Small fabrication shops build frames, gates and machine bases from steel tube. They need a flat, mobile welding table that locates and clamps the work square while it is tacked and welded. One person rolls it to the job, stands it firm and level on an uneven workshop floor, and sets up tooling on the top and on all four sides. It is supplied with enough tooling to locate and hold one rectangular frame of tube.

The table lives among spatter, grinding dust and dropped parts, and the top carries up to 300 A of welding return current. It must take tooling of the common 16 mm system.

It is a middle-priced product, made 300 times a year by a steel fabricator. That volume does not pay for dedicated dies or moulds, and the shop has no machine that could mill a welded top flat.

| Target | Limit |
|---|---|
| Largest frame to be built | 1000 x 750 mm |
| Doorway to pass, tooling removed | 1000 mm wide |
| Working height | 800 to 1000 mm |
| Load spread over the top | 1,000 kg, with at most 0.5 mm of sag |
| Mass without tooling | at most 210 kg |
| Flatness of the whole top | 1 mm |
| Floor height difference between corners | 3 mm |
| Clamping force by hand, in daily use | at least 2,000 N |
| Height of work to be clamped | 0 to 250 mm |
| Push that a hand-tightened stop on the top holds | 200 N |
| Tooling interface | holes 16.0 to 16.2 mm at 50 mm pitch; shanks 15.9 mm |

# The design

**What the table has to carry**

A 1000 x 750 frame needs a margin for stops, and the doorway caps the width. I choose a top of 1200 x 900. With the frame flush to the back edge, 150 mm stays free in front and 200 mm along the length.

The floor is uneven, so two diagonal corners may carry nearly everything: (1,000 + 188 + 10) kg x 9.81 / 2 = 5,900 N each. A clamp adds a hard local load, because its pull acts beside the hole that holds it.

**A thin top on a grid, not a thick plate**

A plain thick plate on four legs is the simplest top. As a beam over the 1020 mm between the legs it needs 26 mm to stay within 0.5 mm. It then weighs 203 kg with its holes, and about 237 kg with legs and castors. That is over the limit, and it gives no sides for tooling.

I use a 10 mm top on four 10 mm aprons and a grid of 6 mm S355 ribs, 100 mm deep. Top and aprons are S700MC, because the clamps press hard on the rims of their holes. Making top and aprons 12 mm thick would bring the table to about 211 kg, just too heavy.

Folding the sides from the top sheet would save seams. But the first holes begin 17 mm from the edge, and 10 mm plate folds with an outer radius of 20 mm or more, which would run into them. So the aprons are separate.

The sides are 150 mm deep overall and carry three rows of holes. The top has 24 x 18 = 432 holes and the sides 252. Ribs run midway between rows, with 14 mm from rib face to hole edge, so every hole stays usable.

**Getting it flat without milling**

Flatness has to come from assembly. The top lies face down on a flat bed, and the straight cut edges of ribs and aprons are drawn onto it. Short laser welds fix them; long MIG seams would put in far more heat and pull the plate.

The parts locate each other. Rib tongues 8 mm wide and 6 mm thick measure 10 mm across the diagonal and enter 10.2 mm blind holes in top and aprons. Ribs are halved together with 0.5 mm of play on one flank, while the other flank locates.

Top, aprons and ribs stay bare and oiled, because paint would block the return current.

**Legs that come off**

Each leg is an 80 x 80 x 3 S235 tube, 678 mm long, MIG welded between a 10 mm head plate and a 12 mm foot plate, then powder coated. Four M12 screws on a 106 mm square hold it to a 12 mm mount welded into the corner bay.

There are no braces, so the joint takes the bending when a wheel hits something. A 500 N kick at the floor gives 500 x 802 / 106 / 2 = 1,900 N in each of two screws, or 22 MPa. The harder blow of the rolling table against a step is still to be worked out.

Mounts have chutes along two edges, and the ribs around them have hand holes, so spatter and dropped parts come out.

**Rolling and standing on the same unit**

Braked castors would leave the table standing on swivel play and would not level it. Separate jacks add four more items to reach. I buy levelling castors with a foot wound down by a thumbwheel. Their rating of 500 kg, or 4,905 N, does not cover the diagonal case, so all four feet must be set before the table is fully loaded. Someone will forget, so the castors must be a larger size, rated above 5,900 / 9.81 = 601 kg each; their height, swing, foot travel and mass have to be worked out again. The foot starts 6 mm above the floor and travels 12 mm, so it can lift its wheel by 6 mm.

**Stops fixed from above**

A plain screw and nut would mean reaching behind a 150 mm side into the rib cells. The locking bolt works from one side instead. Turning its M8 screw drives a cone between three 6.5 mm balls and pushes them out under the plate. They reach 8.55 mm from the axis, against a hole radius of at most 8.1 mm. One and a half turns back, they can sink inside the 15.9 mm shank. A knurled nut on an M14 x 1.5 thread sets the grip from 15 to 34 mm.

The flat stop is 6 mm S355. Its slot puts the nose 49 to 81 mm from the bolt; turned end for end, 24 to 56 mm. Together that covers more than the 50 mm pitch. Edge stops stand up from the back apron, with a heel below the bolt that reduces the pull on it.

**Clamps that jam**

A screwed-down clamp base would be slow to move. Here a peg drops into any hole and an arm slides on a 20 x 8 mm bar. The spindle's thrust cocks both, and friction has to hold them. The peg needs a friction coefficient of 9 / (2 x 90) = 0.05, and the arm 20 / (2 x 90) = 0.11. Steel gives about 0.12, too little in hand for the arm: it needs a lower eye or a toothed bar.

A firm 3 N m on the M8 spindle gives about 2,800 N, taking 1.07 mm as the combined friction and lead radius. At the 90 mm throat that is 252 N m. It puts about 545 MPa of bending into the bar and 640 MPa into the 15.9 mm peg, so both are 42CrMo4, hardened after they are copper brazed together. The hardness isn't set yet, and the notch at the peg's 1 mm fillet, the braze and fatigue aren't reckoned.

**Processes at 300 a year**

Plates, ribs and stops are laser cut, which needs no dies. Holes cut by laser stay wider than the plate is thick. Countersinks, blind holes and threads follow on drilling machines. Bolt parts, pegs, spindles and beech handles are turned from bar, clamp arms are milled, and clamp bars and leg tubes are sawn. Castors, screws, washers, balls, spring pins, O-rings, set screws, rivets and five locking pliers are bought.

**Order of assembly**

1. Lay the top face down; set the long ribs on it, then drop in the cross ribs.
2. Push on the short aprons, then the long ones; clamp them square and weld.
3. Seat and weld the mounts in the rib notches.
4. Screw on the coated legs, then fit the castors.
5. Turn the table upright, check flatness and oil it. Bolts and clamps are built aside.

**Check against the brief**

- Frame 1000 x 750: met, on 1200 x 900.
- Tooling for one frame: met in number, with ten stops and their bolts, four clamps and five pliers; for their hold, see below.
- Doorway: met, 900 mm wide; the castors swivel inside that width, and larger ones may swing 90 mm.
- Working height: met, 902 mm on wheels and up to 908 mm on the feet.
- 1,000 kg with 0.5 mm of sag: missed, because the 500 kg castors do not cover the diagonal case. The sag alone is met by calculation, standing on all four feet. Top and long aprons sag 0.04 mm lengthwise; the four cross ribs, reckoned with their windows but without their slots or the top's help, sag 0.24 mm over 880 mm. At a slot, the rib's lower 49.5 mm and a 100 mm strip of the welded top have 1.5 million mm⁴, against the 0.44 million reckoned.
- Mass: met, about 188 kg; larger castors may add 22 kg.
- Flatness 1 mm: to be tested on welded tables. The feet must not be used to pull the top flat.
- Floor difference 3 mm: to be checked on the larger castor. With the wheels lifted 2 mm clear, the lowest foot of the 500 kg one uses 11 of its 12 mm.
- Clamping 2,000 N in daily use: to be tested. The spindle can give it if the arm grips, but the peg then presses on the hole's rims with 2,000 x 90 / 9 = 20,000 N. I estimate that unhardened rims of S355 would begin to bed in above about 1,200 N of clamping. Top and aprons are therefore cut from S700MC, whose yield of 680 MPa should raise that limit to about 1,200 x 680 / 355 = 2,300 N; it costs more and is harder to drill. The 2,800 N of a firm 3 N m is still above the limit and wears the holes. That stays open: the handle must slip at 2,300 x 1.07 = 2.5 N m, or the peg bear on more than 9 mm.
- Work height 0 to 250 mm: met, the pad reaches from the table to 291 mm.
- Stop holds 200 N: to be tested. Finger tightening should pull about 1,000 N, and 1,000 x 0.12 x 2 faces = 240 N. The balls mark the hole's lower edge, more so when a key is used.
- Tooling interface: met for holes, pitch and shanks. Bolts of fixed grip made for a 12 mm plate will sit 2 mm slack on this one, and need a 2 mm washer that isn't in the model yet.
- Rolled by one person: to be tested, estimated at 60 to 100 N empty.
- Return current of 300 A: to be tested. The bare top keeps about 6,100 mm² of steel across a line of holes, but it has no terminal, so the return lead has to be clamped on.
- Cost: not costed, so a middle price isn't shown; parts and hours must be priced.

**To be done next**

The model that follows still has the 500 kg castors. All three points hold up its release.

1. Pick the castor and fit the legs to it.
2. Clamp repeatedly at 2,000 N in a sample of the S700MC plate, and measure the hole's rims.
3. Work out the clamp's peg, braze, grip and torque limit, and the blow on a leg.

design.py (build123d, millimetres) builds the pieces and their assembly, and ends with product, the parts list, where each made piece names the folder of its shop programs. Its other words: bodies: what moves as one, the first standing still; joins: how the copies of a body hold; joints: a tree, each at 0 in the pose drawn; flexible: thin and springy; stops: copies that meet at the end of a range; couples: gears, screws, belts and cables; followers: pushed along until they touch; rolls: how it runs on the floor; order: each copy with the way it comes from, and how far; show: about six seconds of the product at work; along: threaded on before the wire is fixed; prop: only held or worked on; carries: the load of its use; yearly: how many are made in a year; spec: the ratings, loads, sizes and flows of such a product.

FILE: design.py
"""Mobile 3D welding table 1200 x 900, system 16, with its tooling set up round a tube frame."""
from math import cos, radians, sin, sqrt, tan

from build123d import *


M4, M4_PITCH, M8, M8_PITCH, M12, M12_PITCH = 4, 0.7, 8, 1.25, 12, 1.75
DRILL_POINT = radians(118 / 2)

# Top and aprons: weld table 16, holes 16 +0.2. Cut edges are broken 0.5 by hand, and drawn sharp
LENGTH, WIDTH, HEIGHT = 1200, 900, 902
PLATE_T, SIDE_H = 10, 150
PITCH, HOLE_D, SINK_D = 50, 16, 18
LINE_W, LINE_DEPTH = 0.3, 0.3
TICK_PITCH, TICK_L = 10, 8
APRON_H = SIDE_H - PLATE_T
INNER_L, INNER_W = LENGTH - 2 * PLATE_T, WIDTH - 2 * PLATE_T
UNDERSIDE = HEIGHT - PLATE_T

# Ribs, halved into each other between the rows of holes
RIB_T, RIB_H, RIB_PLAY, MOUNT_PLAY = 6, 100, 0.5, 0.3
CROSS_RIB_X, LONG_RIB_Y = (-400, -150, 150, 400), (-250, 0, 250)
WINDOW_H, WINDOW_R, WINDOW_LAND, HAND_HOLE_L = 50, 15, 45, 90
BAY_W = INNER_L / 2 - CROSS_RIB_X[-1] - RIB_T / 2
SPIGOT_W, SPIGOT_L, SPIGOT_X = 8, 4, (-300, 300)  # the ribs' spigots locate top and aprons by blind holes
SPIGOT_HOLE_D, SPIGOT_HOLE_L = 10.2, 4.5

# Legs
LEG_X, LEG_Y = 510, 360
LEG_W, LEG_R = 80, 6
LEG_WALL = 3
END_T = 12  # mounts and foot plates
FOOT_W, FOOT_R = 88, 8
MOUNT_Z, MOUNT_CLIP = HEIGHT - 100, 15  # between two rows of holes
TAB_W, TAB_SPAN, TAB_SEAT = 20, 130, UNDERSIDE - MOUNT_Z - END_T  # a mount's four tabs seat in notches of the ribs
CHUTE_L, CHUTE_W, CHUTE_R = 70, 28, 12  # whatever falls through the top drops out here
HEAD_W, HEAD_T, HEAD_R, VENT_D = 144, 10, 10, 20
SCREW_SQUARE, SCREW_HOLE_D = 106, 13.5
SCREW_L, SCREW_HEAD_D, SCREW_KEY = 25, 18, 10  # ISO 4762 M12, ending level with the mount
WASHER_D, WASHER_BORE, WASHER_T = 24, 13, 2.5  # ISO 7089 M12
NAME_L, NAME_W, NAME_T, NAME_R, NAME_Z = 230, 30, 1.5, 3, 630

# Levelling castor, heights from the floor
CASTOR_H, RACE_D, RACE_H = 102, 72, 8
STEM_L = 16  # M12 stem
WHEEL_D, WHEEL_W, TRAIL, AXLE_D, CASTOR_PLAY = 63, 30, 45, 10, 0.2
RING_D, RING_BORE, RING_Z, RING_TOP, DECK_Z = 82, 65, 22, 52, 80
POST_X, POST_W, POST_R, FORK_R, RIM_R = -44, 24, 4, 10, 2
DISH_D, DISH_DEPTH = 47, 3
FORK_SIDE = [(23, 23), (34, 23), (42, 18), (56, 20), (66, 35), (63, 52), (54, 81), (38, 94), (23, 94)]
FORK_FRONT = [(31, 15), (31, 36), (27, 52), (23, 94)]
FORK_GAP, FORK_ROOF = 33, 69
THUMB_D, THUMB_ROOT_D, THUMB_HUB_D, THUMB_Z, THUMB_H, THUMB_TEETH, TOOTH_W = 60, 46, 24, 66, 10, 8, 10
SOLE_D, SOLE_TOP, SOLE_NECK_D, SOLE_NOTCH_X = 58, 50, 34, 11
SOLE_GAP = 6
SOLE_TRAVEL, JACK_TOP, RUBBER_D, RUBBER_OUT = 12, 93, 52, 3
AXLE_Z = WHEEL_D / 2
TUBE_Z = CASTOR_H + END_T
TUBE_L = MOUNT_Z - HEAD_T - TUBE_Z

# The work: outer faces of a frame of tube, with angles in its corners
WORK_W, WORK_H, WORK_WALL, WORK_R = 50, 60, 2, 4
WORK_LEFT, WORK_RIGHT, WORK_FRONT, WORK_BACK, WORK_END = -505, 475, -295, WIDTH / 2, 537
ANGLE_L, ANGLE_H, ANGLE_T, ANGLE_EYE = 205, 50, 6, 187

# Stops: slots and eyes take a weld bolt 16
STOP_W, STOP_T, STOP_R, SLOT_W = 50, 6, 1, 16.2
STOP_L, STOP_EYE, STOP_SLOT = 105, 22, (49, 81)  # a second bolt in the eye pins the stop to the grid
EDGE_STOP_L, EDGE_STOP_SLOT = 205, (22, 183)  # the long heel eases the pull on its bolt, and takes a second one
EDGE_STOP_UP = 105

# Locking bolt: weld bolt 16, heights from the face of its nut
SHANK_D, EDGE = 15.9, 1
KNURL_D, NUT_H, KNOB_H, KNOB_Z = 24, 16, 15, 44
KEY, KEY_L, KEY_HOLE_D, KEY_HOLE_L = 6.1, 6, 6.2, 8  # socket in the knob for a hexagon key 6
SLEEVE_THREAD, SLEEVE_PITCH, SLEEVE_TOP = 14, 1.5, 34
SLEEVE_END, SLEEVE_BORE, TAP_L, TAP_DRILL_D, TAP_DRILL_L = -28, 6.2, 19, 6.8, 26
SHANK_TOP, RELIEF_D, RELIEF_W = -1, 11.8, 3  # the plain shank dowels the stop to the table
GRUB_L, GRUB_KEY, GRUB_KEY_L, GRUB_TIP_D, GRUB_TIP_L, GRUB_TURN = 5, 2, 1.5, 1.9, 0.9, 135  # a set screw M4 locks the nut
O_RING_BORE, O_RING_CORD, GROOVE_D, GROOVE_W, GROOVE_Z = 13.5, 1.5, 13.6, 2, -11  # keeps the sleeve from turning
BALL_D, BALL_COUNT, BALL_OUT, BALL_TRAVEL = 6.5, 3, 5.3, 1.1  # locked with 0.9 of draw in hand
BALL_HOLE_D, BALL_HOLE_END, LIP_D, LIP_X = 6.6, 2.5, 5.9, 7.1
PIN_D, PIN_Z = 6, 20  # the pin is too thin to force the balls onto their lips
TIP_D, KNEE_D, CONE = 2.4, 4.4, 20  # a steep nose brings the balls out quickly, the slim cone draws them tight
UNDERCUT_D = 6.4
KEEPER_D, KEEPER_L, KEEPER_X, KEEPER_Z = 2, 10, 3.4, -7  # a spring pin ISO 8752 keeps the screw in
KEEPER_BORE, KEEPER_SLIT, KEEPER_EDGE = 1.2, 0.25, 0.2
RECESS_D, RECESS_L, UNLOCK = 4.6, 9, 1.5 * M8_PITCH  # the screw's recess meets the spring pin 1.5 turns back
RECESS_Z = KEEPER_Z - UNLOCK - sqrt((KEEPER_D / 2) ** 2 - (KEEPER_X - PIN_D / 2) ** 2)
BALL_Z = -STOP_T - PLATE_T - sqrt((BALL_D / 2) ** 2 - (HOLE_D / 2 - BALL_OUT) ** 2)  # on the hole's far edge
APEX_Z = BALL_Z - (BALL_OUT * cos(radians(CONE)) - BALL_D / 2) / sin(radians(CONE))
KNEE_Z, CONE_Z = (APEX_Z + d / 2 / tan(radians(CONE)) for d in (KNEE_D, PIN_D))
TIP_Z = KNEE_Z - (KNEE_D - TIP_D) / 2

# Screw clamp, heights from the table; its peg is a weld bolt 16
PEG_D, PEG_H = 20, 27
PEG_L, PEG_R, BAR_Z, BRAZE_GAP = 25, 1, 5, 0.1
BAR_W, BAR_T, BAR_R, BAR_TOP, BAR_PLAY = 20, 8, 3, 330, 0.3
BAR_FLUTE_W, BAR_FLUTE_DEPTH, BAR_FLUTE_SLOPE = 10, 0.25, 30
LAND_W, LAND_SLOPE, LAND_R = 9.5, 15, 3  # a land on each cheek of the peg keeps the braze gap across the bar's flute
RIVET_D, RIVET_HOLE_D, RIVET_HEAD_D, RIVET_HEAD_H, BAR_RIVET_Z = 3, 3.1, 5.2, 1.8, 323
THROAT, ARM_Z, ARM_H, ARM_T, ARM_TAIL, ARM_NOSE, ARM_R, ARM_EDGE_R = 90, 99, 20, 14, 18, 7, 3, 1.5
FLUTE_X, FLUTE_L, FLUTE_H, FLUTE_R, FLUTE_DEPTH = 47, 66, 12, 3.5, 2
PAD_D, PAD_T, PAD_H, SOCKET_D, SOCKET_WALL, MOUTH_D = 13, 2.5, 9, 6.6, 1.5, 5.8
PIVOT_Z, PIVOT_D, NECK_D, NECK_L = 7, 6.4, 4.4, 6  # the pad swivels 16 degrees
SEAT_Z = PIVOT_Z - PIVOT_D / 2 / sin(DRILL_POINT)  # the ball turns in the drill's cone
HANDLE_Z, FERRULE_D, FERRULE_WALL, FERRULE_H = 60, 18, 1, 11  # from the spindle's ball
HANDLE_D, HANDLE_L, HANDLE_R, WAIST_D, WAIST_Z = 23, 80, 3, 20, (17, 35)
TANG_L, TANG_HOLE_D, TENON_D, TENON_LEAD = 30, 7.9, 16.1, 0.5  # the knurled tang and the ferrule are driven tight
SPINDLE_DOWN, SPINDLE_UP = WORK_H + PIVOT_Z + HANDLE_Z - ARM_Z - ARM_H, ARM_Z - WORK_H - PAD_H
ARM_DOWN, ARM_UP = ARM_Z - PEG_H, BAR_RIVET_Z - RIVET_HEAD_D / 2 - ARM_Z - ARM_H

# Locking C pliers, from the face of the outer pad: thickness and outline of each member
PLIERS_Z, PLIERS_PAD, PLIERS_PAD_T, PLIERS_BITE = 33, 16, 4, 0.04
PLIERS_MEMBERS = [
    (8, [(-58, -4), (-66, -5), (-98, 5), (-106, 19), (-104, 55), (-99, 68), (-87, 76), (-50, 84), (-42, 80),
         (-44, 53), (-58, 61), (-80, 58), (-89, 49), (-91, 26), (-86, 15), (-58, 5)]),  # fixed jaw
    (8, [(-30, 60), (6, 58), (14, 53), (21, 27), (19, 17), (2, 4), (2, -5), (9, -5), (34, 13), (39, 31), (27, 65),
         (17, 73), (-30, 78)]),  # moving jaw
    (14, [(-56, 62), (-39, 47), (-23, 48), (-9, 81), (47, 151), (38, 159), (-12, 103), (-22, 99)]),  # handle
    (12, [(-2, 69), (5, 64), (26, 83), (50, 93), (73, 100), (106, 103), (132, 116), (130, 120), (103, 108),
          (72, 109), (45, 102), (17, 89)]),  # lever
    (5, [(21, 87), (28, 90), (8, 138), (1, 135)]),  # toggle link
    (7, [(68, 104), (75, 103), (86, 128), (92, 154), (88, 155), (81, 130)]),  # release
]
PLIERS_RIVETS = [(-43, 74), (-45, 61), (-31, 69), (4, 70), (24, 88), (72, 104), (7, 0), (-63, 0)]
PLIERS_R, PLIERS_RIVET_D = 1.5, 5
ADJUSTER_AT, ADJUSTER_RAKE, ADJUSTER_L, ADJUSTER_KNOB_D, ADJUSTER_KNOB_H = (30, 0, 141), 40, 38, 15, 7

# The set-up. Flat stops: the hole of the bolt, the angle away from the work, and the bolt's distance from the work
FLAT_STOPS = [(475, -375, -90, 80), (-325, -375, -90, 80), (525, -125, 0, 50), (525, 225, 0, 50),
              (-375, 125, 0, 80), (-375, 275, 0, 80), (-575, 75, 180, 70), (-575, 325, 180, 70)]
EDGE_STOP_X = (475, -425)  # on the back apron, the bolts
CLAMPS = [(125, -325, 38), (-375, -325, 38), (-225, 375, 150), (225, 375, 150)]
ANGLES = [(WORK_LEFT, WORK_FRONT, 0), (WORK_RIGHT, WORK_BACK, 180), (WORK_RIGHT, WORK_FRONT, 90)]
PLIERS = [(320, WORK_FRONT, -90), (-275, WORK_FRONT, -90), (WORK_LEFT, -68, 180), (300, WORK_BACK, 90), (WORK_RIGHT, 255, 0)]

UP = (Align.CENTER, Align.CENTER, Align.MIN)
DOWN = (Align.CENTER, Align.CENTER, Align.MAX)


def drilled(d, depth):
    """The room that a twist drill leaves below the origin: depth at full size, and its point."""
    with BuildPart() as hole:
        with BuildSketch(Plane.XZ):
            Polygon((0, -depth - d / 2 / tan(DRILL_POINT)), (d / 2, -depth), (d / 2, 0), (0, 0), align=None)
        revolve()
    return hole.part


TOP_SPIGOTS = [(x, y) for x in SPIGOT_X for y in LONG_RIB_Y]
LONG_APRON_SPIGOTS, SHORT_APRON_SPIGOTS = ([(x, -RIB_H / 2) for x in ribs] for ribs in (CROSS_RIB_X, LONG_RIB_Y))


def make_top_plate():
    with BuildPart() as top:
        Box(LENGTH, WIDTH, PLATE_T, align=UP)
        with BuildSketch(Plane.XY.offset(PLATE_T)):  # grid lines, and the rule along the front
            with GridLocations(PITCH, 0, LENGTH // PITCH - 1, 1):
                Rectangle(LINE_W, WIDTH)
            with GridLocations(0, PITCH, 1, WIDTH // PITCH - 1):
                Rectangle(LENGTH, LINE_W)
            with Locations((0, PITCH - (WIDTH + TICK_L) / 2)), GridLocations(TICK_PITCH, 0, LENGTH // TICK_PITCH - 1, 1):
                Rectangle(LINE_W, TICK_L)
        extrude(amount=-LINE_DEPTH, mode=Mode.SUBTRACT)
        with Locations((0, 0, PLATE_T)), GridLocations(PITCH, PITCH, LENGTH // PITCH, WIDTH // PITCH):
            CounterSinkHole(HOLE_D / 2, SINK_D / 2, PLATE_T, 90)
        with Locations(TOP_SPIGOTS):
            add(drilled(SPIGOT_HOLE_D, SPIGOT_HOLE_L), rotation=(180, 0, 0), mode=Mode.SUBTRACT)
    return top.part


def apron(length, side, spigots):
    """Its origin is the middle of the edge that meets the top."""
    with BuildPart() as plate:
        Box(length, APRON_H, PLATE_T, align=(Align.CENTER, Align.MAX, Align.MIN))
        with Locations((0, PLATE_T - SIDE_H / 2, PLATE_T)), GridLocations(PITCH, PITCH, side // PITCH, SIDE_H // PITCH):
            CounterSinkHole(HOLE_D / 2, SINK_D / 2, PLATE_T, 90)
        with Locations(spigots):
            add(drilled(SPIGOT_HOLE_D, SPIGOT_HOLE_L), rotation=(180, 0, 0), mode=Mode.SUBTRACT)
    return plate.part


def make_long_apron():
    return apron(LENGTH, LENGTH, LONG_APRON_SPIGOTS)


def make_short_apron():
    return apron(INNER_W, WIDTH, SHORT_APRON_SPIGOTS)


def rib(length, crossings, slot_edge, top_spigots=()):
    with BuildPart() as plate:
        with BuildSketch():
            Rectangle(length, RIB_H, align=(Align.CENTER, Align.MAX))
            with Locations(*[Pos(x) for x in top_spigots], *[Location((x, -RIB_H / 2), 90) for x in (-length / 2, length / 2)]):
                Rectangle(SPIGOT_W, 2 * SPIGOT_L)
            with Locations([(x + RIB_PLAY / 2, slot_edge) for x in crossings]):  # one flank locates, the other has the play
                Rectangle(RIB_T + RIB_PLAY, RIB_H + 2 * RIB_PLAY, mode=Mode.SUBTRACT)
            for a, b in zip(crossings, crossings[1:]):
                with Locations(((a + b) / 2, -RIB_H / 2)):
                    RectangleRounded(b - a - 2 * WINDOW_LAND, WINDOW_H, WINDOW_R, mode=Mode.SUBTRACT)
            with Locations((0, -TAB_SEAT)), GridLocations(length - BAY_W, 0, 2, 1):  # end bays: a hand hole level with the mount, two notches
                RectangleRounded(HAND_HOLE_L, WINDOW_H, WINDOW_R, align=(Align.CENTER, Align.MIN), mode=Mode.SUBTRACT)
                with GridLocations(TAB_SPAN, 0, 2, 1):
                    Rectangle(TAB_W + MOUNT_PLAY, RIB_H, align=(Align.CENTER, Align.MAX), mode=Mode.SUBTRACT)
        extrude(amount=RIB_T / 2, both=True)
    return plate.part


def make_long_rib():
    return rib(INNER_L, CROSS_RIB_X, -RIB_H, SPIGOT_X)


def make_cross_rib():
    return rib(INNER_W, LONG_RIB_Y, 0)


BAY_SHIFT = (INNER_L - BAY_W) / 2 - LEG_X


def make_leg_mount():
    """Fills a corner bay, and its tabs let it in one way round only; its origin is on the leg's axis."""
    side = BAY_W - MOUNT_PLAY
    with BuildPart() as mount:
        with BuildSketch(Pos(BAY_SHIFT, BAY_SHIFT)) as outline:
            Rectangle(side, side)
            chamfer(outline.vertices(), MOUNT_CLIP)
            with PolarLocations(side / 2, 2, 180, 180):  # the two edges that meet ribs
                RectangleRounded(2 * CHUTE_W, CHUTE_L, CHUTE_R, mode=Mode.SUBTRACT)
                with GridLocations(0, TAB_SPAN, 1, 2):
                    Rectangle(2 * RIB_T, TAB_W)
        extrude(amount=END_T)
        with GridLocations(SCREW_SQUARE, SCREW_SQUARE, 2, 2):
            Hole(M12 / 2)
    return mount.part


def make_head_plate():
    with BuildPart() as head:
        with BuildSketch():
            RectangleRounded(HEAD_W, HEAD_W, HEAD_R)
        extrude(amount=HEAD_T)
        Hole(VENT_D / 2)
        with GridLocations(SCREW_SQUARE, SCREW_SQUARE, 2, 2):
            Hole(SCREW_HOLE_D / 2)
    return head.part


def make_leg_tube():
    with BuildPart() as tube:
        with BuildSketch():
            RectangleRounded(LEG_W, LEG_W, LEG_R)
            offset(amount=-LEG_WALL, mode=Mode.SUBTRACT)
        extrude(amount=TUBE_L)
    return tube.part


def make_foot_plate():
    with BuildPart() as foot:
        with BuildSketch():
            RectangleRounded(FOOT_W, FOOT_W, FOOT_R)
        extrude(amount=END_T)
        Hole(M12 / 2)
    return foot.part


def make_name_plate():
    with BuildPart() as plate:
        with BuildSketch():
            RectangleRounded(NAME_W, NAME_L, NAME_R)
        extrude(amount=NAME_T)
    return plate.part


def make_leg_screw():
    with BuildPart() as screw:
        Cylinder(M12 / 2, SCREW_L, align=DOWN)
        Cylinder(SCREW_HEAD_D / 2, M12, align=UP)
        with BuildSketch(Plane.XY.offset(M12)):
            RegularPolygon(SCREW_KEY / 2, 6, major_radius=False)
        extrude(amount=-M12 / 2, mode=Mode.SUBTRACT)
    return screw.part


def make_washer():
    with BuildPart() as washer:
        Cylinder(WASHER_D / 2, WASHER_T, align=UP)
        Hole(WASHER_BORE / 2)
    return washer.part


def make_castor_plate():
    with BuildPart() as plate:
        with Locations((0, 0, CASTOR_H)):
            Cylinder(RACE_D / 2, RACE_H, align=DOWN)
            Cylinder(M12 / 2, STEM_L, align=UP)
    return plate.part


def make_castor_body():
    with BuildPart() as body:
        with BuildSketch(Plane.XZ) as side:  # fork
            Polygon(*FORK_SIDE, align=None)
            fillet(side.vertices().sort_by(Axis.X)[2:], FORK_R)
        extrude(amount=RING_D / 2, both=True)
        with BuildSketch(Plane.YZ):
            Polygon(*FORK_FRONT, *[(-y, z) for y, z in reversed(FORK_FRONT)], align=None)
        extrude(amount=RING_D, mode=Mode.INTERSECT)
        with BuildPart() as ring:
            with Locations((0, 0, RING_Z)):
                Cylinder(RING_D / 2, RING_TOP - RING_Z, align=UP)
            fillet(ring.edges().filter_by(GeomType.CIRCLE), RIM_R)
        with Locations((0, 0, DECK_Z)):
            Cylinder(RACE_D / 2, CASTOR_H - RACE_H - DECK_Z, align=UP)
        with BuildSketch(Plane.XY.offset(AXLE_Z)), Locations((POST_X, 0)):  # post behind the windows
            RectangleRounded(POST_W, POST_W, POST_R, align=(Align.MIN, Align.CENTER))
        extrude(amount=DECK_Z + RACE_H - AXLE_Z)
        Cylinder(RING_BORE / 2, DECK_Z, align=UP, mode=Mode.SUBTRACT)
        Hole(M12 / 2 + CASTOR_PLAY)
        with Locations((TRAIL, 0, 0)):
            Box(WHEEL_D, FORK_GAP, FORK_ROOF, align=UP, mode=Mode.SUBTRACT)
        with Locations((TRAIL, 0, AXLE_Z)):
            Cylinder(AXLE_D / 2, 2 * FORK_FRONT[0][0] + EDGE, rotation=(90, 0, 0))
    return body.part


def make_castor_wheel():
    with BuildPart() as wheel:
        with Locations(Location((TRAIL, 0, AXLE_Z), (90, 0, 0))):
            Cylinder(WHEEL_D / 2, WHEEL_W)
            fillet(wheel.edges().filter_by(GeomType.CIRCLE), RIM_R)
            Hole((AXLE_D + CASTOR_PLAY) / 2)
        with BuildSketch(*wheel.faces().filter_by(Axis.Y)):  # dished sides
            Circle(DISH_D / 2)
            Circle(AXLE_D, mode=Mode.SUBTRACT)
        extrude(amount=-DISH_DEPTH, mode=Mode.SUBTRACT)
    return wheel.part


def make_castor_thumbwheel():
    with BuildPart() as wheel:
        with BuildSketch(Plane.XY.offset(THUMB_Z)):
            Circle(THUMB_ROOT_D / 2)
            with PolarLocations(THUMB_ROOT_D / 2, THUMB_TEETH):
                Rectangle(THUMB_D - THUMB_ROOT_D, TOOTH_W)
        extrude(amount=THUMB_H)
        with Locations((0, 0, THUMB_Z)):
            Cylinder(THUMB_HUB_D / 2, DECK_Z - THUMB_Z, align=UP)
            Hole(M12 / 2)
    return wheel.part


def make_castor_foot():
    with BuildPart() as foot:
        with BuildSketch(Plane.XZ):
            rim = SOLE_GAP + RUBBER_OUT
            Polygon((0, SOLE_TOP), (RUBBER_D / 2, SOLE_TOP), (RUBBER_D / 2, rim), (SOLE_D / 2, rim), (SOLE_D / 2, SOLE_TOP),
                    (SOLE_NECK_D / 2, THUMB_Z), (M12 / 2, THUMB_Z), (M12 / 2, JACK_TOP), (0, JACK_TOP), align=None)
        revolve()
        with Locations((SOLE_NOTCH_X, 0, 0)):  # a notch clears the wheel
            Box(SOLE_D, FORK_GAP, DECK_Z, align=(Align.MIN, Align.CENTER, Align.MIN), mode=Mode.SUBTRACT)
    return foot.part


def make_castor_pad():
    with BuildPart() as pad:
        with BuildSketch(Plane.XY.offset(SOLE_GAP)):
            Circle(RUBBER_D / 2)
            with Locations((SOLE_NOTCH_X, 0)):
                Rectangle(SOLE_D, FORK_GAP, align=(Align.MIN, Align.CENTER), mode=Mode.SUBTRACT)
        extrude(amount=SOLE_TOP - SOLE_GAP)
    return pad.part


def stop(length, slot, eye=None):
    """Its origin is the middle of its nose."""
    with BuildPart() as plate:
        with BuildSketch():
            RectangleRounded(length, STOP_W, STOP_R, align=(Align.MIN, Align.CENTER))
            SlotCenterPoint((sum(slot) / 2, 0), (slot[1], 0), SLOT_W, mode=Mode.SUBTRACT)
            if eye:
                with Locations((eye, 0)):
                    Circle(SLOT_W / 2, mode=Mode.SUBTRACT)
        extrude(amount=STOP_T)
    return plate.part


def make_flat_stop():
    return stop(STOP_L, STOP_SLOT, STOP_EYE)


def make_edge_stop():
    return stop(EDGE_STOP_L, EDGE_STOP_SLOT)


BALL_WAYS = [Rot(Z=360 * n / BALL_COUNT) * Pos(Z=BALL_Z) * Rot(Y=90) for n in range(BALL_COUNT)]
KEEPER_WAY = Pos(KEEPER_X, 0, KEEPER_Z) * Rot(X=90)


def make_bolt_sleeve(lip_d=LIP_D):
    """M14 x 1.5 outside, M8 inside. Each ball lies between the drill's cone and the staked lip of its hole."""
    with BuildPart() as seat:
        with BuildSketch(Plane.XZ):
            Polygon((0, BALL_HOLE_END - BALL_HOLE_D / 2 / tan(DRILL_POINT)), (BALL_HOLE_D / 2, BALL_HOLE_END),
                    (BALL_HOLE_D / 2, LIP_X), (lip_d / 2, HOLE_D / 2), (0, HOLE_D / 2), align=None)
        revolve()
    with BuildPart() as sleeve:
        with BuildSketch(Plane.XZ):
            Polygon((0, SLEEVE_END), (SHANK_D / 2, SLEEVE_END), (SHANK_D / 2, SHANK_TOP), (RELIEF_D / 2, SHANK_TOP),
                    (RELIEF_D / 2, SHANK_TOP + RELIEF_W), (SLEEVE_THREAD / 2, SHANK_TOP + RELIEF_W),
                    (SLEEVE_THREAD / 2, SLEEVE_TOP), (0, SLEEVE_TOP), align=None)
            with Locations((GROOVE_D / 2, GROOVE_Z)):
                Rectangle(SHANK_D, GROOVE_W, align=(Align.MIN, Align.CENTER), mode=Mode.SUBTRACT)
        revolve()
        rims = sleeve.edges().filter_by(GeomType.CIRCLE).sort_by(Axis.Z)
        chamfer([rims[0], rims[-1]], EDGE)
        with Locations((0, 0, SLEEVE_TOP)):
            Hole(SLEEVE_BORE / 2)
            add(drilled(TAP_DRILL_D, TAP_DRILL_L), mode=Mode.SUBTRACT)
            Hole(M8 / 2, TAP_L)
        with Locations(KEEPER_WAY):
            Hole(KEEPER_D / 2)
        with Locations(BALL_WAYS):
            add(seat.part, mode=Mode.SUBTRACT)
    return sleeve.part


def make_bolt_nut():
    with BuildPart() as nut:
        Cylinder(KNURL_D / 2, NUT_H, align=UP)
        chamfer(nut.edges().filter_by(GeomType.CIRCLE), EDGE)
        Hole(SLEEVE_THREAD / 2)
        with Locations(Location((KNURL_D / 2, 0, NUT_H / 2), (0, 90, 0))):
            Hole(M4 / 2, KNURL_D / 2)
    return nut.part


def make_set_screw():
    with BuildPart() as screw:
        with Locations((0, 0, GRUB_TIP_L)):
            Cylinder(M4 / 2, GRUB_L - GRUB_TIP_L, align=UP)
        chamfer(screw.edges().filter_by(GeomType.CIRCLE), M4_PITCH / 2)
        Cylinder(GRUB_TIP_D / 2, GRUB_TIP_L, align=UP)
        with BuildSketch(Plane.XY.offset(GRUB_L)):
            RegularPolygon(GRUB_KEY / 2, 6, major_radius=False)
        extrude(amount=-GRUB_KEY_L, mode=Mode.SUBTRACT)
    return screw.part


def make_spring_pin():
    with BuildPart() as pin:
        Cylinder(KEEPER_D / 2, KEEPER_L)
        chamfer(pin.edges().filter_by(GeomType.CIRCLE), KEEPER_EDGE)
        Hole(KEEPER_BORE / 2)
        with Locations((KEEPER_D / 2, 0)):
            Box(KEEPER_D, KEEPER_SLIT, KEEPER_L, mode=Mode.SUBTRACT)
    return pin.part


def make_o_ring():
    with BuildPart() as ring:
        Torus((O_RING_BORE + O_RING_CORD) / 2, O_RING_CORD / 2)
    return ring.part


def make_bolt_screw():
    with BuildPart() as screw:
        with Locations((0, 0, KNOB_Z)):
            Cylinder(KNURL_D / 2, KNOB_H, align=UP)
        chamfer(screw.edges().filter_by(GeomType.CIRCLE), EDGE)
        with BuildSketch(Plane.XZ):
            Polygon((0, TIP_Z), (TIP_D / 2, TIP_Z), (KNEE_D / 2, KNEE_Z), (PIN_D / 2, CONE_Z), (PIN_D / 2, PIN_Z - EDGE), (M8 / 2, PIN_Z),
                    (M8 / 2, KNOB_Z - RELIEF_W), (UNDERCUT_D / 2, KNOB_Z - RELIEF_W), (UNDERCUT_D / 2, KNOB_Z), (0, KNOB_Z), align=None)
            with Locations((RECESS_D / 2, RECESS_Z)):
                Rectangle(PIN_D, RECESS_L, align=Align.MIN, mode=Mode.SUBTRACT)
        revolve()
        with BuildSketch(Plane.XY.offset(KNOB_Z + KNOB_H)):
            RegularPolygon(KEY / 2, 6, major_radius=False)
        extrude(amount=-KEY_L, mode=Mode.SUBTRACT)
        with Locations((0, 0, KNOB_Z + KNOB_H)):
            add(drilled(KEY_HOLE_D, KEY_HOLE_L), mode=Mode.SUBTRACT)
    return screw.part


def make_ball():
    with BuildPart() as ball:
        Sphere(BALL_D / 2)
    return ball.part


def make_clamp_peg():
    with BuildPart() as peg:
        Cylinder(SHANK_D / 2, PEG_L, align=DOWN)
        chamfer(peg.edges().sort_by(Axis.Z)[0], EDGE)
        Cylinder(PEG_D / 2, PEG_H, align=UP)
        fillet(peg.edges().filter_by(GeomType.CIRCLE).group_by(Axis.Z)[-2].sort_by(SortBy.RADIUS)[0], PEG_R)
        with BuildSketch(Plane.XY.offset(BAR_Z)) as slot:
            flank = (BAR_T + BRAZE_GAP) / 2
            Rectangle(2 * PEG_D, 2 * flank)
            with Locations(Pos(0, -flank), Location((0, flank), 180)):
                Trapezoid(LAND_W, BAR_FLUTE_DEPTH, LAND_SLOPE, align=(Align.CENTER, Align.MIN), mode=Mode.SUBTRACT)
            fillet(slot.vertices().group_by(lambda corner: round(abs(corner.X), 3))[1], LAND_R)
        extrude(amount=PEG_H, mode=Mode.SUBTRACT)
    return peg.part


def make_clamp_bar():
    with BuildPart() as bar:
        with BuildSketch(Plane.XY.offset(BAR_Z)):
            RectangleRounded(BAR_W, BAR_T, BAR_R)
            with Locations(Pos(0, -BAR_T / 2), Location((0, BAR_T / 2), 180)):
                Trapezoid(BAR_FLUTE_W, BAR_FLUTE_DEPTH, BAR_FLUTE_SLOPE, align=(Align.CENTER, Align.MIN), mode=Mode.SUBTRACT)
        extrude(amount=BAR_TOP - BAR_Z)
        with Locations(Location((0, 0, BAR_RIVET_Z), (90, 0, 0))):
            Hole(RIVET_HOLE_D / 2)
    return bar.part


def make_clamp_arm():
    """Its eye bears on the bar over its whole height."""
    with BuildPart() as arm:
        with BuildSketch():
            with Locations((-ARM_TAIL, 0)):
                RectangleRounded(ARM_TAIL + THROAT + ARM_NOSE, ARM_T, ARM_R, align=(Align.MIN, Align.CENTER))
        extrude(amount=ARM_H)
        fillet(arm.edges().group_by(Axis.Z)[-1], ARM_EDGE_R)
        with BuildSketch():
            RectangleRounded(BAR_W + BAR_PLAY, BAR_T + BAR_PLAY, BAR_R + BAR_PLAY / 2)
        extrude(amount=ARM_H, mode=Mode.SUBTRACT)
        with Locations((THROAT, 0, 0)):
            Hole(M8 / 2)
        with BuildSketch(Plane.XZ.offset(ARM_T / 2), Plane.XZ.offset(-ARM_T / 2)), Locations((FLUTE_X, ARM_H / 2)):
            RectangleRounded(FLUTE_L, FLUTE_H, FLUTE_R)
        extrude(amount=FLUTE_DEPTH, both=True, mode=Mode.SUBTRACT)
    return arm.part


def make_clamp_spindle():
    with BuildPart() as spindle:
        with BuildSketch(Plane.XZ):
            Polygon((0, 0), (NECK_D / 2, 0), (NECK_D / 2, NECK_L), (M8 / 2, NECK_L + (M8 - NECK_D) / 2),
                    (M8 / 2, HANDLE_Z + TANG_L), (0, HANDLE_Z + TANG_L), align=None)
        revolve()
        Sphere(PIVOT_D / 2)
        with Locations(Location((0, 0, HANDLE_Z + FERRULE_H / 2), (0, 90, 0))):
            Hole(RIVET_HOLE_D / 2)
    return spindle.part


def make_clamp_pad(mouth=MOUTH_D):
    """Its rim is rolled in over the spindle's ball."""
    with BuildPart() as pad:
        with BuildSketch(Plane.XZ):
            Polygon((0, 0), (PAD_D / 2, 0), (PAD_D / 2, PAD_T), (SOCKET_D / 2 + SOCKET_WALL, PIVOT_Z),
                    (mouth / 2 + SOCKET_WALL, PAD_H), (mouth / 2, PAD_H), (SOCKET_D / 2, PIVOT_Z),
                    (SOCKET_D / 2, SEAT_Z + SOCKET_D / 2 / tan(DRILL_POINT)), (0, SEAT_Z), align=None)
        revolve()
    return pad.part


def make_clamp_handle():
    with BuildPart() as handle:
        with BuildSketch(Plane.XZ):
            with BuildLine():
                neck, grip = TENON_D / 2, HANDLE_D / 2
                Polyline((grip, WAIST_Z[1]), (grip, HANDLE_L), (0, HANDLE_L), (0, 0), (neck - TENON_LEAD, 0), (neck, EDGE),
                         (neck, FERRULE_H), (grip, FERRULE_H), (grip, WAIST_Z[0]))
                ThreePointArc((grip, WAIST_Z[0]), (WAIST_D / 2, sum(WAIST_Z) / 2), (grip, WAIST_Z[1]))
            make_face()
        revolve()
        fillet(handle.edges().sort_by(Axis.Z)[-1], HANDLE_R)
        Cylinder(TANG_HOLE_D / 2, TANG_L, align=UP, mode=Mode.SUBTRACT)
        with Locations(Location((0, 0, FERRULE_H / 2), (0, 90, 0))):
            Hole(RIVET_HOLE_D / 2)
    return handle.part


def make_ferrule():
    with BuildPart() as ferrule:
        Cylinder(FERRULE_D / 2, FERRULE_H, align=UP)
        Hole(FERRULE_D / 2 - FERRULE_WALL)
        with Locations(Location((0, 0, FERRULE_H / 2), (0, 90, 0))):
            Hole(RIVET_HOLE_D / 2)
    return ferrule.part


def make_rivet(grip):
    with BuildPart() as rivet:
        with BuildSketch(Plane.XZ):
            Ellipse(RIVET_HEAD_D / 2, RIVET_HEAD_H)
            Rectangle(RIVET_HEAD_D, RIVET_HEAD_D, align=Align.MIN, mode=Mode.INTERSECT)
            Rectangle(RIVET_D / 2, grip / 2, align=(Align.MIN, Align.MAX))
        revolve()
        mirror(about=Plane.XY.offset(-grip / 2))
    return rivet.part


def make_locking_pliers():
    with BuildPart() as pliers:
        for thickness, outline in PLIERS_MEMBERS:
            with BuildSketch(Plane.XZ) as member:
                Polygon(*outline, align=None)
                fillet(member.vertices(), PLIERS_R)
            extrude(amount=thickness / 2, both=True)
        with BuildSketch(Plane.XZ), Locations(PLIERS_RIVETS):
            Circle(PLIERS_RIVET_D / 2)
        extrude(amount=PLIERS_PAD / 2, both=True)
        grip = WORK_W + ANGLE_T
        with Locations((-grip / 2, 0)), GridLocations(grip + PLIERS_PAD_T - 2 * PLIERS_BITE, 0, 2, 1):
            Box(PLIERS_PAD_T, PLIERS_PAD, PLIERS_PAD)
        with Locations(Location(ADJUSTER_AT, (0, ADJUSTER_RAKE, 0))):
            Cylinder(M8 / 2, ADJUSTER_L, align=UP)
            with Locations((0, 0, ADJUSTER_L)):
                Cylinder(ADJUSTER_KNOB_D / 2, ADJUSTER_KNOB_H)
    return pliers.part


def make_work_frame():
    with BuildSketch() as section:
        RectangleRounded(WORK_W, WORK_H, WORK_R, align=Align.MIN)
        offset(amount=-WORK_WALL, mode=Mode.SUBTRACT)
    with BuildPart() as angle:
        Box(ANGLE_L, ANGLE_T, ANGLE_H, align=Align.MIN)
        with Locations(Location((ANGLE_EYE, 0, ANGLE_H / 2), (90, 0, 0))):
            Hole(HOLE_D / 2)
        mirror(about=Plane(origin=(0, 0, 0), z_dir=(1, -1, 0)))
    with BuildPart() as frame:
        with BuildSketch(Plane.YZ.offset(WORK_LEFT)), Locations((WORK_FRONT, 0), (WORK_BACK - WORK_W, 0)):
            add(section.sketch)
        extrude(amount=WORK_END - WORK_LEFT)
        with BuildSketch(Plane.XZ.offset(WORK_W - WORK_BACK)), Locations((WORK_LEFT, 0), (WORK_RIGHT - WORK_W, 0)):
            add(section.sketch)
        extrude(amount=WORK_BACK - WORK_FRONT - 2 * WORK_W)
        with Locations([Pos(x, y) * Rot(Z=turn) * Pos(WORK_W, WORK_W) for x, y, turn in ANGLES]):
            add(angle.part)
    return frame.part


# Places of the units
CORNERS = [Pos(LEG_X, LEG_Y), Pos(-LEG_X, LEG_Y), Pos(-LEG_X, -LEG_Y), Pos(LEG_X, -LEG_Y)]
SCREW_SEATS = [corner * spot * Pos(Z=MOUNT_Z - HEAD_T) * Rot(X=180)
               for corner in CORNERS for spot in GridLocations(SCREW_SQUARE, SCREW_SQUARE, 2, 2)]
ON_EDGE = Pos(Z=UNDERSIDE) * Rot(X=90)
BOLTS = [*[Pos(x, y, HEIGHT + STOP_T) for x, y, _, _ in FLAT_STOPS],
         *[Pos(x, WIDTH / 2 + STOP_T, HEIGHT - PITCH / 2) * Rot(X=-90) for x in EDGE_STOP_X]]
BALLS = [bolt * ball_way * Pos(Z=BALL_OUT) for bolt in BOLTS for ball_way in BALL_WAYS]
POSTS = [Pos(x, y, HEIGHT) * Rot(Z=turn) for x, y, turn in CLAMPS]
PIVOTS = [post * Pos(THROAT, 0, WORK_H + PIVOT_Z) for post in POSTS]


def copies(piece, places, shift=Location()):
    return [place * shift * piece for place in places]

if __name__ == "__main__":
    assembly = Compound(children=[
        Pos(Z=UNDERSIDE) * make_top_plate(),  # Top plate-1
        *copies(make_long_apron(), [Rot(Z=0), Rot(Z=180)], Pos(Y=-INNER_W / 2) * ON_EDGE),  # Long apron
        *copies(make_short_apron(), [Rot(Z=90), Rot(Z=-90)], Pos(Y=-INNER_L / 2) * ON_EDGE),  # Short apron
        *copies(make_long_rib(), [Pos(Y=y) for y in LONG_RIB_Y], ON_EDGE),  # Long rib
        *copies(make_cross_rib(), [Pos(X=x) * Rot(Z=90) for x in CROSS_RIB_X], ON_EDGE),  # Cross rib
        *copies(make_leg_mount(), [at * Rot(Z=90 * n) for n, at in enumerate(CORNERS)], Pos(Z=MOUNT_Z)),  # Leg mount
        *copies(make_head_plate(), CORNERS, Pos(Z=MOUNT_Z - HEAD_T)),  # Head plate
        *copies(make_leg_tube(), CORNERS, Pos(Z=TUBE_Z)),  # Leg tube
        *copies(make_foot_plate(), CORNERS, Pos(Z=CASTOR_H)),  # Foot plate
        *copies(make_washer(), SCREW_SEATS),  # Washer
        *copies(make_leg_screw(), SCREW_SEATS, Pos(Z=WASHER_T)),  # Leg screw
        CORNERS[2] * Pos(0, -LEG_W / 2, NAME_Z) * Rot(X=90) * make_name_plate(),  # Name plate-1
        *copies(make_castor_plate(), CORNERS),  # Castor plate
        *copies(make_castor_body(), CORNERS),  # Castor body
        *copies(make_castor_wheel(), CORNERS),  # Castor wheel
        *copies(make_castor_thumbwheel(), CORNERS),  # Castor thumbwheel
        *copies(make_castor_foot(), CORNERS),  # Castor foot
        *copies(make_castor_pad(), CORNERS),  # Castor pad
        *copies(make_flat_stop(), [Pos(x, y, HEIGHT) * Rot(Z=turn) * Pos(X=-far) for x, y, turn, far in FLAT_STOPS]),  # Flat stop
        *copies(make_edge_stop(), [Pos(x, WIDTH / 2, HEIGHT + EDGE_STOP_UP) for x in EDGE_STOP_X], Rot(-90, 0, 90)),  # Edge stop
        *copies(make_bolt_sleeve(), BOLTS),  # Bolt sleeve
        *copies(make_bolt_nut(), BOLTS, Rot(Z=GRUB_TURN)),  # Bolt nut
        *copies(make_set_screw(), BOLTS, Rot(Z=GRUB_TURN) * Pos(SLEEVE_THREAD / 2, 0, NUT_H / 2) * Rot(Y=90)),  # Set screw
        *copies(make_o_ring(), BOLTS, Pos(Z=GROOVE_Z)),  # O-ring
        *copies(make_bolt_screw(), BOLTS),  # Bolt screw
        *copies(make_spring_pin(), BOLTS, KEEPER_WAY),  # Spring pin
        *copies(make_ball(), BALLS),  # Ball
        *copies(make_clamp_peg(), POSTS),  # Clamp peg
        *copies(make_clamp_bar(), POSTS),  # Clamp bar
        *copies(make_rivet(BAR_T), POSTS, Pos(0, -BAR_T / 2, BAR_RIVET_Z) * Rot(X=90)),  # Bar rivet
        *copies(make_clamp_arm(), POSTS, Pos(Z=ARM_Z)),  # Clamp arm
        *copies(make_clamp_spindle(), PIVOTS),  # Clamp spindle
        *copies(make_clamp_pad(), PIVOTS, Pos(Z=-PIVOT_Z)),  # Clamp pad
        *copies(make_clamp_handle(), PIVOTS, Pos(Z=HANDLE_Z)),  # Clamp handle
        *copies(make_ferrule(), PIVOTS, Pos(Z=HANDLE_Z)),  # Ferrule
        *copies(make_rivet(FERRULE_D), PIVOTS, Pos(FERRULE_D / 2, 0, HANDLE_Z + FERRULE_H / 2) * Rot(Y=90)),  # Handle rivet
        Pos(Z=HEIGHT) * make_work_frame(),  # Work frame-1
        *copies(make_locking_pliers(), [Pos(x, y, HEIGHT + PLIERS_Z) * Rot(Z=turn) for x, y, turn in PLIERS]),  # Locking pliers
    ])

S235, S355, C45, STAINLESS = "mild steel S235", "structural steel S355", "steel C45", "stainless steel 304"
CRMO = "alloy steel 42CrMo4"  # bought quenched and tempered
S700MC = "structural steel S700MC"  # its yield of 680 MPa spares the rims of the holes
BLUE, ZINC, BLACK, OILED = "#5f86f2 paint", "zinc steel", "blackened steel", "oiled steel"
CASTOR = "levelling swivel castor, nylon wheel 63 x 30, stem M12 x 16, 500 kg"
TOP, WORK = "Top plate-1", "Work frame-1"
ABOVE, BELOW, BEHIND = [0, 0, 1], [0, 0, -1], [0, 1, 0]


def point(place, x=0, y=0, z=0):
    return list((place * Pos(x, y, z)).position)


def way(place, x=0, y=0, z=0):
    return [round(v, 6) for v in Vector(point(place, x, y, z)) - place.position]


def thread(male, d, pitch, z0, z1, x=0):
    return {"male": male, "d": d, "pitch": pitch, "from": [x, 0, z0], "to": [x, 0, z1]}


def made(name, material, finish, **more):
    return {name: {"folder": name.lower().replace(" ", "_"), "material": material, "finish": finish, **more}}


def every(name, count):
    return [f"{name}-{n + 1}" for n in range(count)]


def joint(name, kind, on, at, axis, **more):
    return {"name": name, "type": kind, "on": on, "moves": name, "at": at, "axis": axis, **more}


def put(names, side, travel, **more):
    return {"put": [names] if isinstance(names, str) else names, "from": side, "travel": travel, **more}


bodies, joints, stops, couples, followers = {"table": [TOP]}, [], [], [], []

# The top is clamped face down on a flat bed and laser stitch welded inside. The spigots set ribs and aprons in step with its
# grid; the aprons are clamped square against the ribs' ends, and the mounts down into their notches
long_ribs, cross_ribs = every("Long rib", len(LONG_RIB_Y)), every("Cross rib", len(CROSS_RIB_X))
long_aprons, short_aprons = every("Long apron", 2), every("Short apron", 2)
seams = [(long_ribs + cross_ribs + short_aprons + long_aprons, [TOP]), (cross_ribs + short_aprons, long_ribs + long_aprons)]
joins = [[a, b, "weld"] for these, those in seams for a in these for b in those]
order = [{"put": [TOP]}, put(long_ribs, BELOW, SIDE_H), put(cross_ribs, BELOW, SIDE_H),
         *[put(plate, side, 20) for plate, side in zip(short_aprons + long_aprons, ([1, 0, 0], [-1, 0, 0], [0, -1, 0], BEHIND))],
         put(every("Leg mount", 4), BELOW, SIDE_H)]

# Legs, MIG welded and coated aside, and their castors
for n, corner in enumerate(CORNERS, 1):
    right, back = corner.position.X > 0, corner.position.Y > 0
    tube, head, foot = f"Leg tube-{n}", f"Head plate-{n}", f"Foot plate-{n}"
    screws, washers = every("Leg screw", 4 * n)[-4:], every("Washer", 4 * n)[-4:]
    bay = [long_aprons[back], short_aprons[not right], long_ribs[-back], cross_ribs[-right]]
    castor = [f"Castor {part}-{n}" for part in ("plate", "body", "wheel", "thumbwheel", "foot", "pad")]
    joins += [*[[f"Leg mount-{n}", wall, "weld"] for wall in bay], [head, tube, "weld"], [foot, tube, "weld"]]
    joins += [[castor[0], foot, "glue"], *[[screw, f"Leg mount-{n}", "glue"] for screw in screws]]  # thread locker: they still unscrew
    bodies |= {f"swivel {n}": [castor[1]], f"wheel {n}": [castor[2]], f"thumbwheel {n}": [castor[3]], f"foot {n}": castor[4:]}
    joints += [
        joint(f"swivel {n}", "hinge", "table", point(corner, z=CASTOR_H - RACE_H), ABOVE),
        joint(f"wheel {n}", "hinge", f"swivel {n}", point(corner, TRAIL, 0, AXLE_Z), [0, 1, 0]),
        joint(f"thumbwheel {n}", "hinge", f"swivel {n}", point(corner, z=DECK_Z), ABOVE, range=[0, 360 * SOLE_TRAVEL / M12_PITCH]),
        joint(f"foot {n}", "slide", f"swivel {n}", point(corner, z=THUMB_Z), ABOVE, range=[-SOLE_TRAVEL, 0]),
    ]
    couples += [{"follows": f"foot {n}", "drive": f"thumbwheel {n}", "ratio": -M12_PITCH / 360, "between": [castor[4], castor[3]]}]
    order += [
        {"group": f"leg {n}", "steps": [{"put": [tube]}, put(head, ABOVE, 20), put(foot, BELOW, 20)]},
        put(f"@leg {n}", BELOW, 80),
        put(washers, BELOW, MOUNT_Z),
        put(screws, BELOW, MOUNT_Z),
        put(castor, BELOW, 30),
    ]
joins += [["Name plate-1", "Leg tube-3", "glue"]]  # adhesive tape
order += [put("Name plate-1", [0, -1, 0], 10)]

# Stops and locking bolts. The nut is set for the stack and locked; the screw's cone wedges the balls under the plate, which
# draws the nut onto the stop. Backed off to its stop, it lets them sink in and pass the hole. The spring pin is driven out for cleaning.
for n, bolt in enumerate(BOLTS, 1):
    sleeve, screw, keeper = f"Bolt sleeve-{n}", f"Bolt screw-{n}", f"Spring pin-{n}"
    out, unlocked = way(bolt, z=1), 360 * UNLOCK / M8_PITCH
    balls = {k + 1: BALLS[k] for k in range(BALL_COUNT * (n - 1), BALL_COUNT * n)}
    bodies |= {f"lock {n}": [screw], **{f"ball {k}": [f"Ball-{k}"] for k in balls}}
    joints += [joint(f"lock {n}", "screw", "table", point(bolt, z=SLEEVE_TOP), out, pitch=M8_PITCH, range=[0, unlocked])]
    joints += [joint(f"ball {k}", "slide", "table", point(at), way(at, z=1), range=[-BALL_TRAVEL, 0]) for k, at in balls.items()]
    followers += [{"joint": f"ball {k}", "between": [f"Ball-{k}", screw], "pushed": True} for k in balls]
    joins += [[keeper, sleeve, "press"]]
    stops += [{"joint": f"lock {n}", "at": unlocked, "between": [screw, keeper]}]
    order += [{"group": f"bolt {n}", "steps": [
        {"put": [sleeve]}, *[put(f"Ball-{k}", way(at, z=1), 10) for k, at in balls.items()], put(f"O-ring-{n}", way(bolt, z=-1), 25),
        put(f"Bolt nut-{n}", out, 40), put(f"Set screw-{n}", way(bolt * Rot(Z=GRUB_TURN), x=1), 10), put(screw, out, 70),
        put(keeper, way(bolt * KEEPER_WAY, z=1), 20)]}]
bolts = [f"@bolt {n + 1}" for n in range(len(BOLTS))]
order += [put(every("Flat stop", len(FLAT_STOPS)), ABOVE, 20), put(bolts[:len(FLAT_STOPS)], ABOVE, 40),
          put(every("Edge stop", len(EDGE_STOP_X)), BEHIND, 20), put(bolts[len(FLAT_STOPS):], BEHIND, 40)]

# The work goes in against the stops
joins += [[WORK, TOP, "rests"]]
order += [put(WORK, ABOVE, 120)]

# Screw clamps: the spindle's thrust cocks the arm on the bar and the peg in its hole
for n, (post, pivot) in enumerate(zip(POSTS, PIVOTS), 1):
    peg, bar, arm, spindle, pad, handle = (f"Clamp {part}-{n}" for part in ("peg", "bar", "arm", "spindle", "pad", "handle"))
    ferrule, bar_rivet, handle_rivet = f"Ferrule-{n}", f"Bar rivet-{n}", f"Handle rivet-{n}"
    joins += [[bar, peg, "braze"]]  # with copper, in a furnace, over both cheeks and the floor of the slot; hardened afterwards
    joins += [[ferrule, handle, "press"], [spindle, handle, "press"]]
    bodies |= {f"post {n}": [peg, bar, bar_rivet], f"arm {n}": [arm], f"spindle {n}": [spindle, handle, ferrule, handle_rivet], f"pad {n}": [pad]}
    turns = [360 * mm / M8_PITCH for mm in (-SPINDLE_DOWN, SPINDLE_UP)]
    joints += [
        joint(f"post {n}", "turn-slide", "table", point(post), ABOVE, range={"slide": [0, PEG_L + 5], "turn": [-180, 180]},
              comes_out=True, holds_by=[peg, TOP], after={f"arm {n}": ARM_UP}),
        joint(f"arm {n}", "slide", f"post {n}", point(post, z=ARM_Z), ABOVE, range=[-ARM_DOWN, ARM_UP], holds_by=[arm, bar],
              after={f"spindle {n}": turns[1], f"post {n}.turn": 180}),
        joint(f"spindle {n}", "screw", f"arm {n}", point(post, THROAT, 0, ARM_Z), ABOVE, pitch=M8_PITCH, range=turns, after={f"arm {n}": ARM_UP}),
        joint(f"pad {n}", "ball", f"spindle {n}", point(pivot), ABOVE, slack=True),
    ]
    stops += [{"joint": f"arm {n}", "at": at, "between": [arm, end]} for at, end in ((-ARM_DOWN, peg), (ARM_UP, bar_rivet))]
    stops += [{"joint": f"spindle {n}", "at": at, "between": [end, arm]} for at, end in zip(turns, (ferrule, pad))]
    order += [
        {"group": f"screw {n}", "steps": [
            {"put": [handle]}, put(ferrule, BELOW, 20), put(spindle, BELOW, 40), put(handle_rivet, way(post, x=1), 30)]},
        {"group": f"clamp {n}", "steps": [
            {"put": [peg]}, put(bar, ABOVE, 30), put(arm, ABOVE, BAR_TOP), put(bar_rivet, way(post, y=-1), 20),
            put(f"@screw {n}", ABOVE, 70), put(pad, BELOW, 15)]},
        put(f"@clamp {n}", ABOVE, 100),
    ]
joins += [[pliers, WORK, "clamp"] for pliers in every("Locking pliers", len(PLIERS))]
order += [put(every("Locking pliers", len(PLIERS)), ABOVE, 40)]

product = {
    "name": "Mobile 3D welding table 1200 x 900",
    "yearly": 300,
    "pieces": {
        **made("Top plate", S700MC, OILED),
        **made("Long apron", S700MC, OILED),
        **made("Short apron", S700MC, OILED),
        **made("Long rib", S355, OILED),
        **made("Cross rib", S355, OILED),
        **made("Leg mount", S355, OILED),
        **made("Head plate", S355, BLUE),
        **made("Leg tube", S235, BLUE),
        **made("Foot plate", S355, BLUE),
        **made("Name plate", STAINLESS, "stainless steel"),
        **made("Flat stop", S355, ZINC),
        **made("Edge stop", S355, ZINC),
        **made("Bolt sleeve", CRMO, BLACK, set=True, threads=[
            thread(True, SLEEVE_THREAD, SLEEVE_PITCH, SHANK_TOP + RELIEF_W, SLEEVE_TOP), thread(False, M8, M8_PITCH, SLEEVE_TOP - TAP_L, SLEEVE_TOP)]),
        **made("Bolt nut", C45, BLACK, threads=[thread(False, SLEEVE_THREAD, SLEEVE_PITCH, 0, NUT_H)]),
        **made("Bolt screw", CRMO, BLACK, threads=[thread(True, M8, M8_PITCH, PIN_Z, KNOB_Z - RELIEF_W)]),
        **made("Clamp peg", CRMO, ZINC),
        **made("Clamp bar", CRMO, ZINC),
        **made("Clamp arm", CRMO, ZINC, threads=[thread(False, M8, M8_PITCH, 0, ARM_H, THROAT)]),
        **made("Clamp spindle", CRMO, ZINC, threads=[thread(True, M8, M8_PITCH, NECK_L, HANDLE_Z)]),
        **made("Clamp pad", S235, ZINC, set=True),
        **made("Clamp handle", "beech", "#f5442e paint"),
        **made("Ferrule", S235, ZINC),
        "Leg screw": {"bought": f"ISO4762 M12x{SCREW_L}"},
        "Washer": {"bought": "ISO7089 M12"},
        "Ball": {"bought": f"BALL {BALL_D}"},
        "Spring pin": {"bought": f"slotted spring pin ISO 8752 {KEEPER_D} x {KEEPER_L}, heavy duty, 2.82 kN", "material": "spring steel",
                       "finish": "oiled spring steel", "grams": 0.15, "flexible": True},
        "O-ring": {"bought": f"ORING {O_RING_BORE}x{O_RING_CORD}", "material": "rubber NBR"},
        "Set screw": {"bought": f"set screw with brass tip M4 x {GRUB_L}, socket {GRUB_KEY}", "material": "steel", "finish": BLACK, "grams": 0.3,
                      "threads": [thread(True, M4, M4_PITCH, GRUB_TIP_L, GRUB_L)]},
        # Rivets are named as set, by their grip; the blank is 1.5 d longer
        "Bar rivet": {"bought": f"RIVET {RIVET_D}x{BAR_T}"},
        "Handle rivet": {"bought": f"RIVET {RIVET_D}x{FERRULE_D}"},
        "Castor plate": {"bought": CASTOR, "material": "steel", "finish": ZINC, "grams": 270,
                         "threads": [thread(True, M12, M12_PITCH, CASTOR_H, CASTOR_H + STEM_L)]},
        "Castor body": {"bought": CASTOR, "material": "aluminium A380", "finish": "#e6ece6 paint", "grams": 520},
        "Castor wheel": {"bought": CASTOR, "material": "PA6", "finish": "#39434f plastic", "grams": 95},
        # A steel nut in a plastic wheel
        "Castor thumbwheel": {"bought": CASTOR, "material": "steel", "finish": "#c0404c plastic", "grams": 60,
                              "threads": [thread(False, M12, M12_PITCH, THUMB_Z, DECK_Z)]},
        "Castor foot": {"bought": CASTOR, "material": "steel", "finish": ZINC, "grams": 330,
                        "threads": [thread(True, M12, M12_PITCH, THUMB_Z, JACK_TOP)]},
        "Castor pad": {"bought": CASTOR, "material": "rubber NBR", "finish": "black rubber", "grams": 90},
        "Locking pliers": {"bought": "locking C-clamp pliers with swivel pads", "material": "steel", "finish": "nickel", "grams": 560},
        # The user's own tubes and angles, neither made nor sold with the table, as one piece
        "Work frame": {"bought": "work: frame of tube 60 x 50 x 2", "material": "steel", "finish": ZINC, "grams": 13800, "prop": True},
    },
    "bodies": bodies,
    "joins": joins,
    "joints": joints,
    "stops": stops,
    "couples": couples,
    "followers": followers,
    "rolls": {"along": [1, 0, 0], "wheels": [[f"wheel {n}", f"Castor wheel-{n}"] for n in range(1, 5)]},
    "order": order,
    "carries": [{"on": [TOP], "newtons": 9810}],
    "show": [
        {"move": {"roll": -300}, "seconds": 1.2},
        {"move": {f"thumbwheel {n}": 360 * SOLE_GAP / M12_PITCH for n in range(1, 5)}, "seconds": 1},
        {"move": {f"spindle {n}": 1440 for n in range(1, 5)}, "seconds": 0.8},
        {"move": {f"arm {n}": 120 for n in range(1, 5)}, "seconds": 1},
        {"move": {f"arm {n}": 0 for n in range(1, 5)}, "seconds": 1},
        {"move": {f"spindle {n}": 0 for n in range(1, 5)}, "seconds": 1},
    ],
    "spec": {
        "mates": [[TOP, "weld table 16"], ["Long apron-1", "weld table 16"], ["Short apron-1", "weld table 16"],
                  ["Bolt sleeve-1", "weld bolt 16"], ["Clamp peg-1", "weld bolt 16"]],
        "loads": [{"on": "Clamp pad-1", "newtons": 2800, "way": ABOVE}],  # 3 N m on the handle
        "work": [{"drive": "thumbwheel 1", "by": "hand", "out": "foot 1", "travel": SOLE_TRAVEL, "newtons": 500}],  # a corner of the empty table
        "size": [None, None, HEIGHT + BAR_TOP],
        "grams": 212000,  # with tooling and work
    },
}
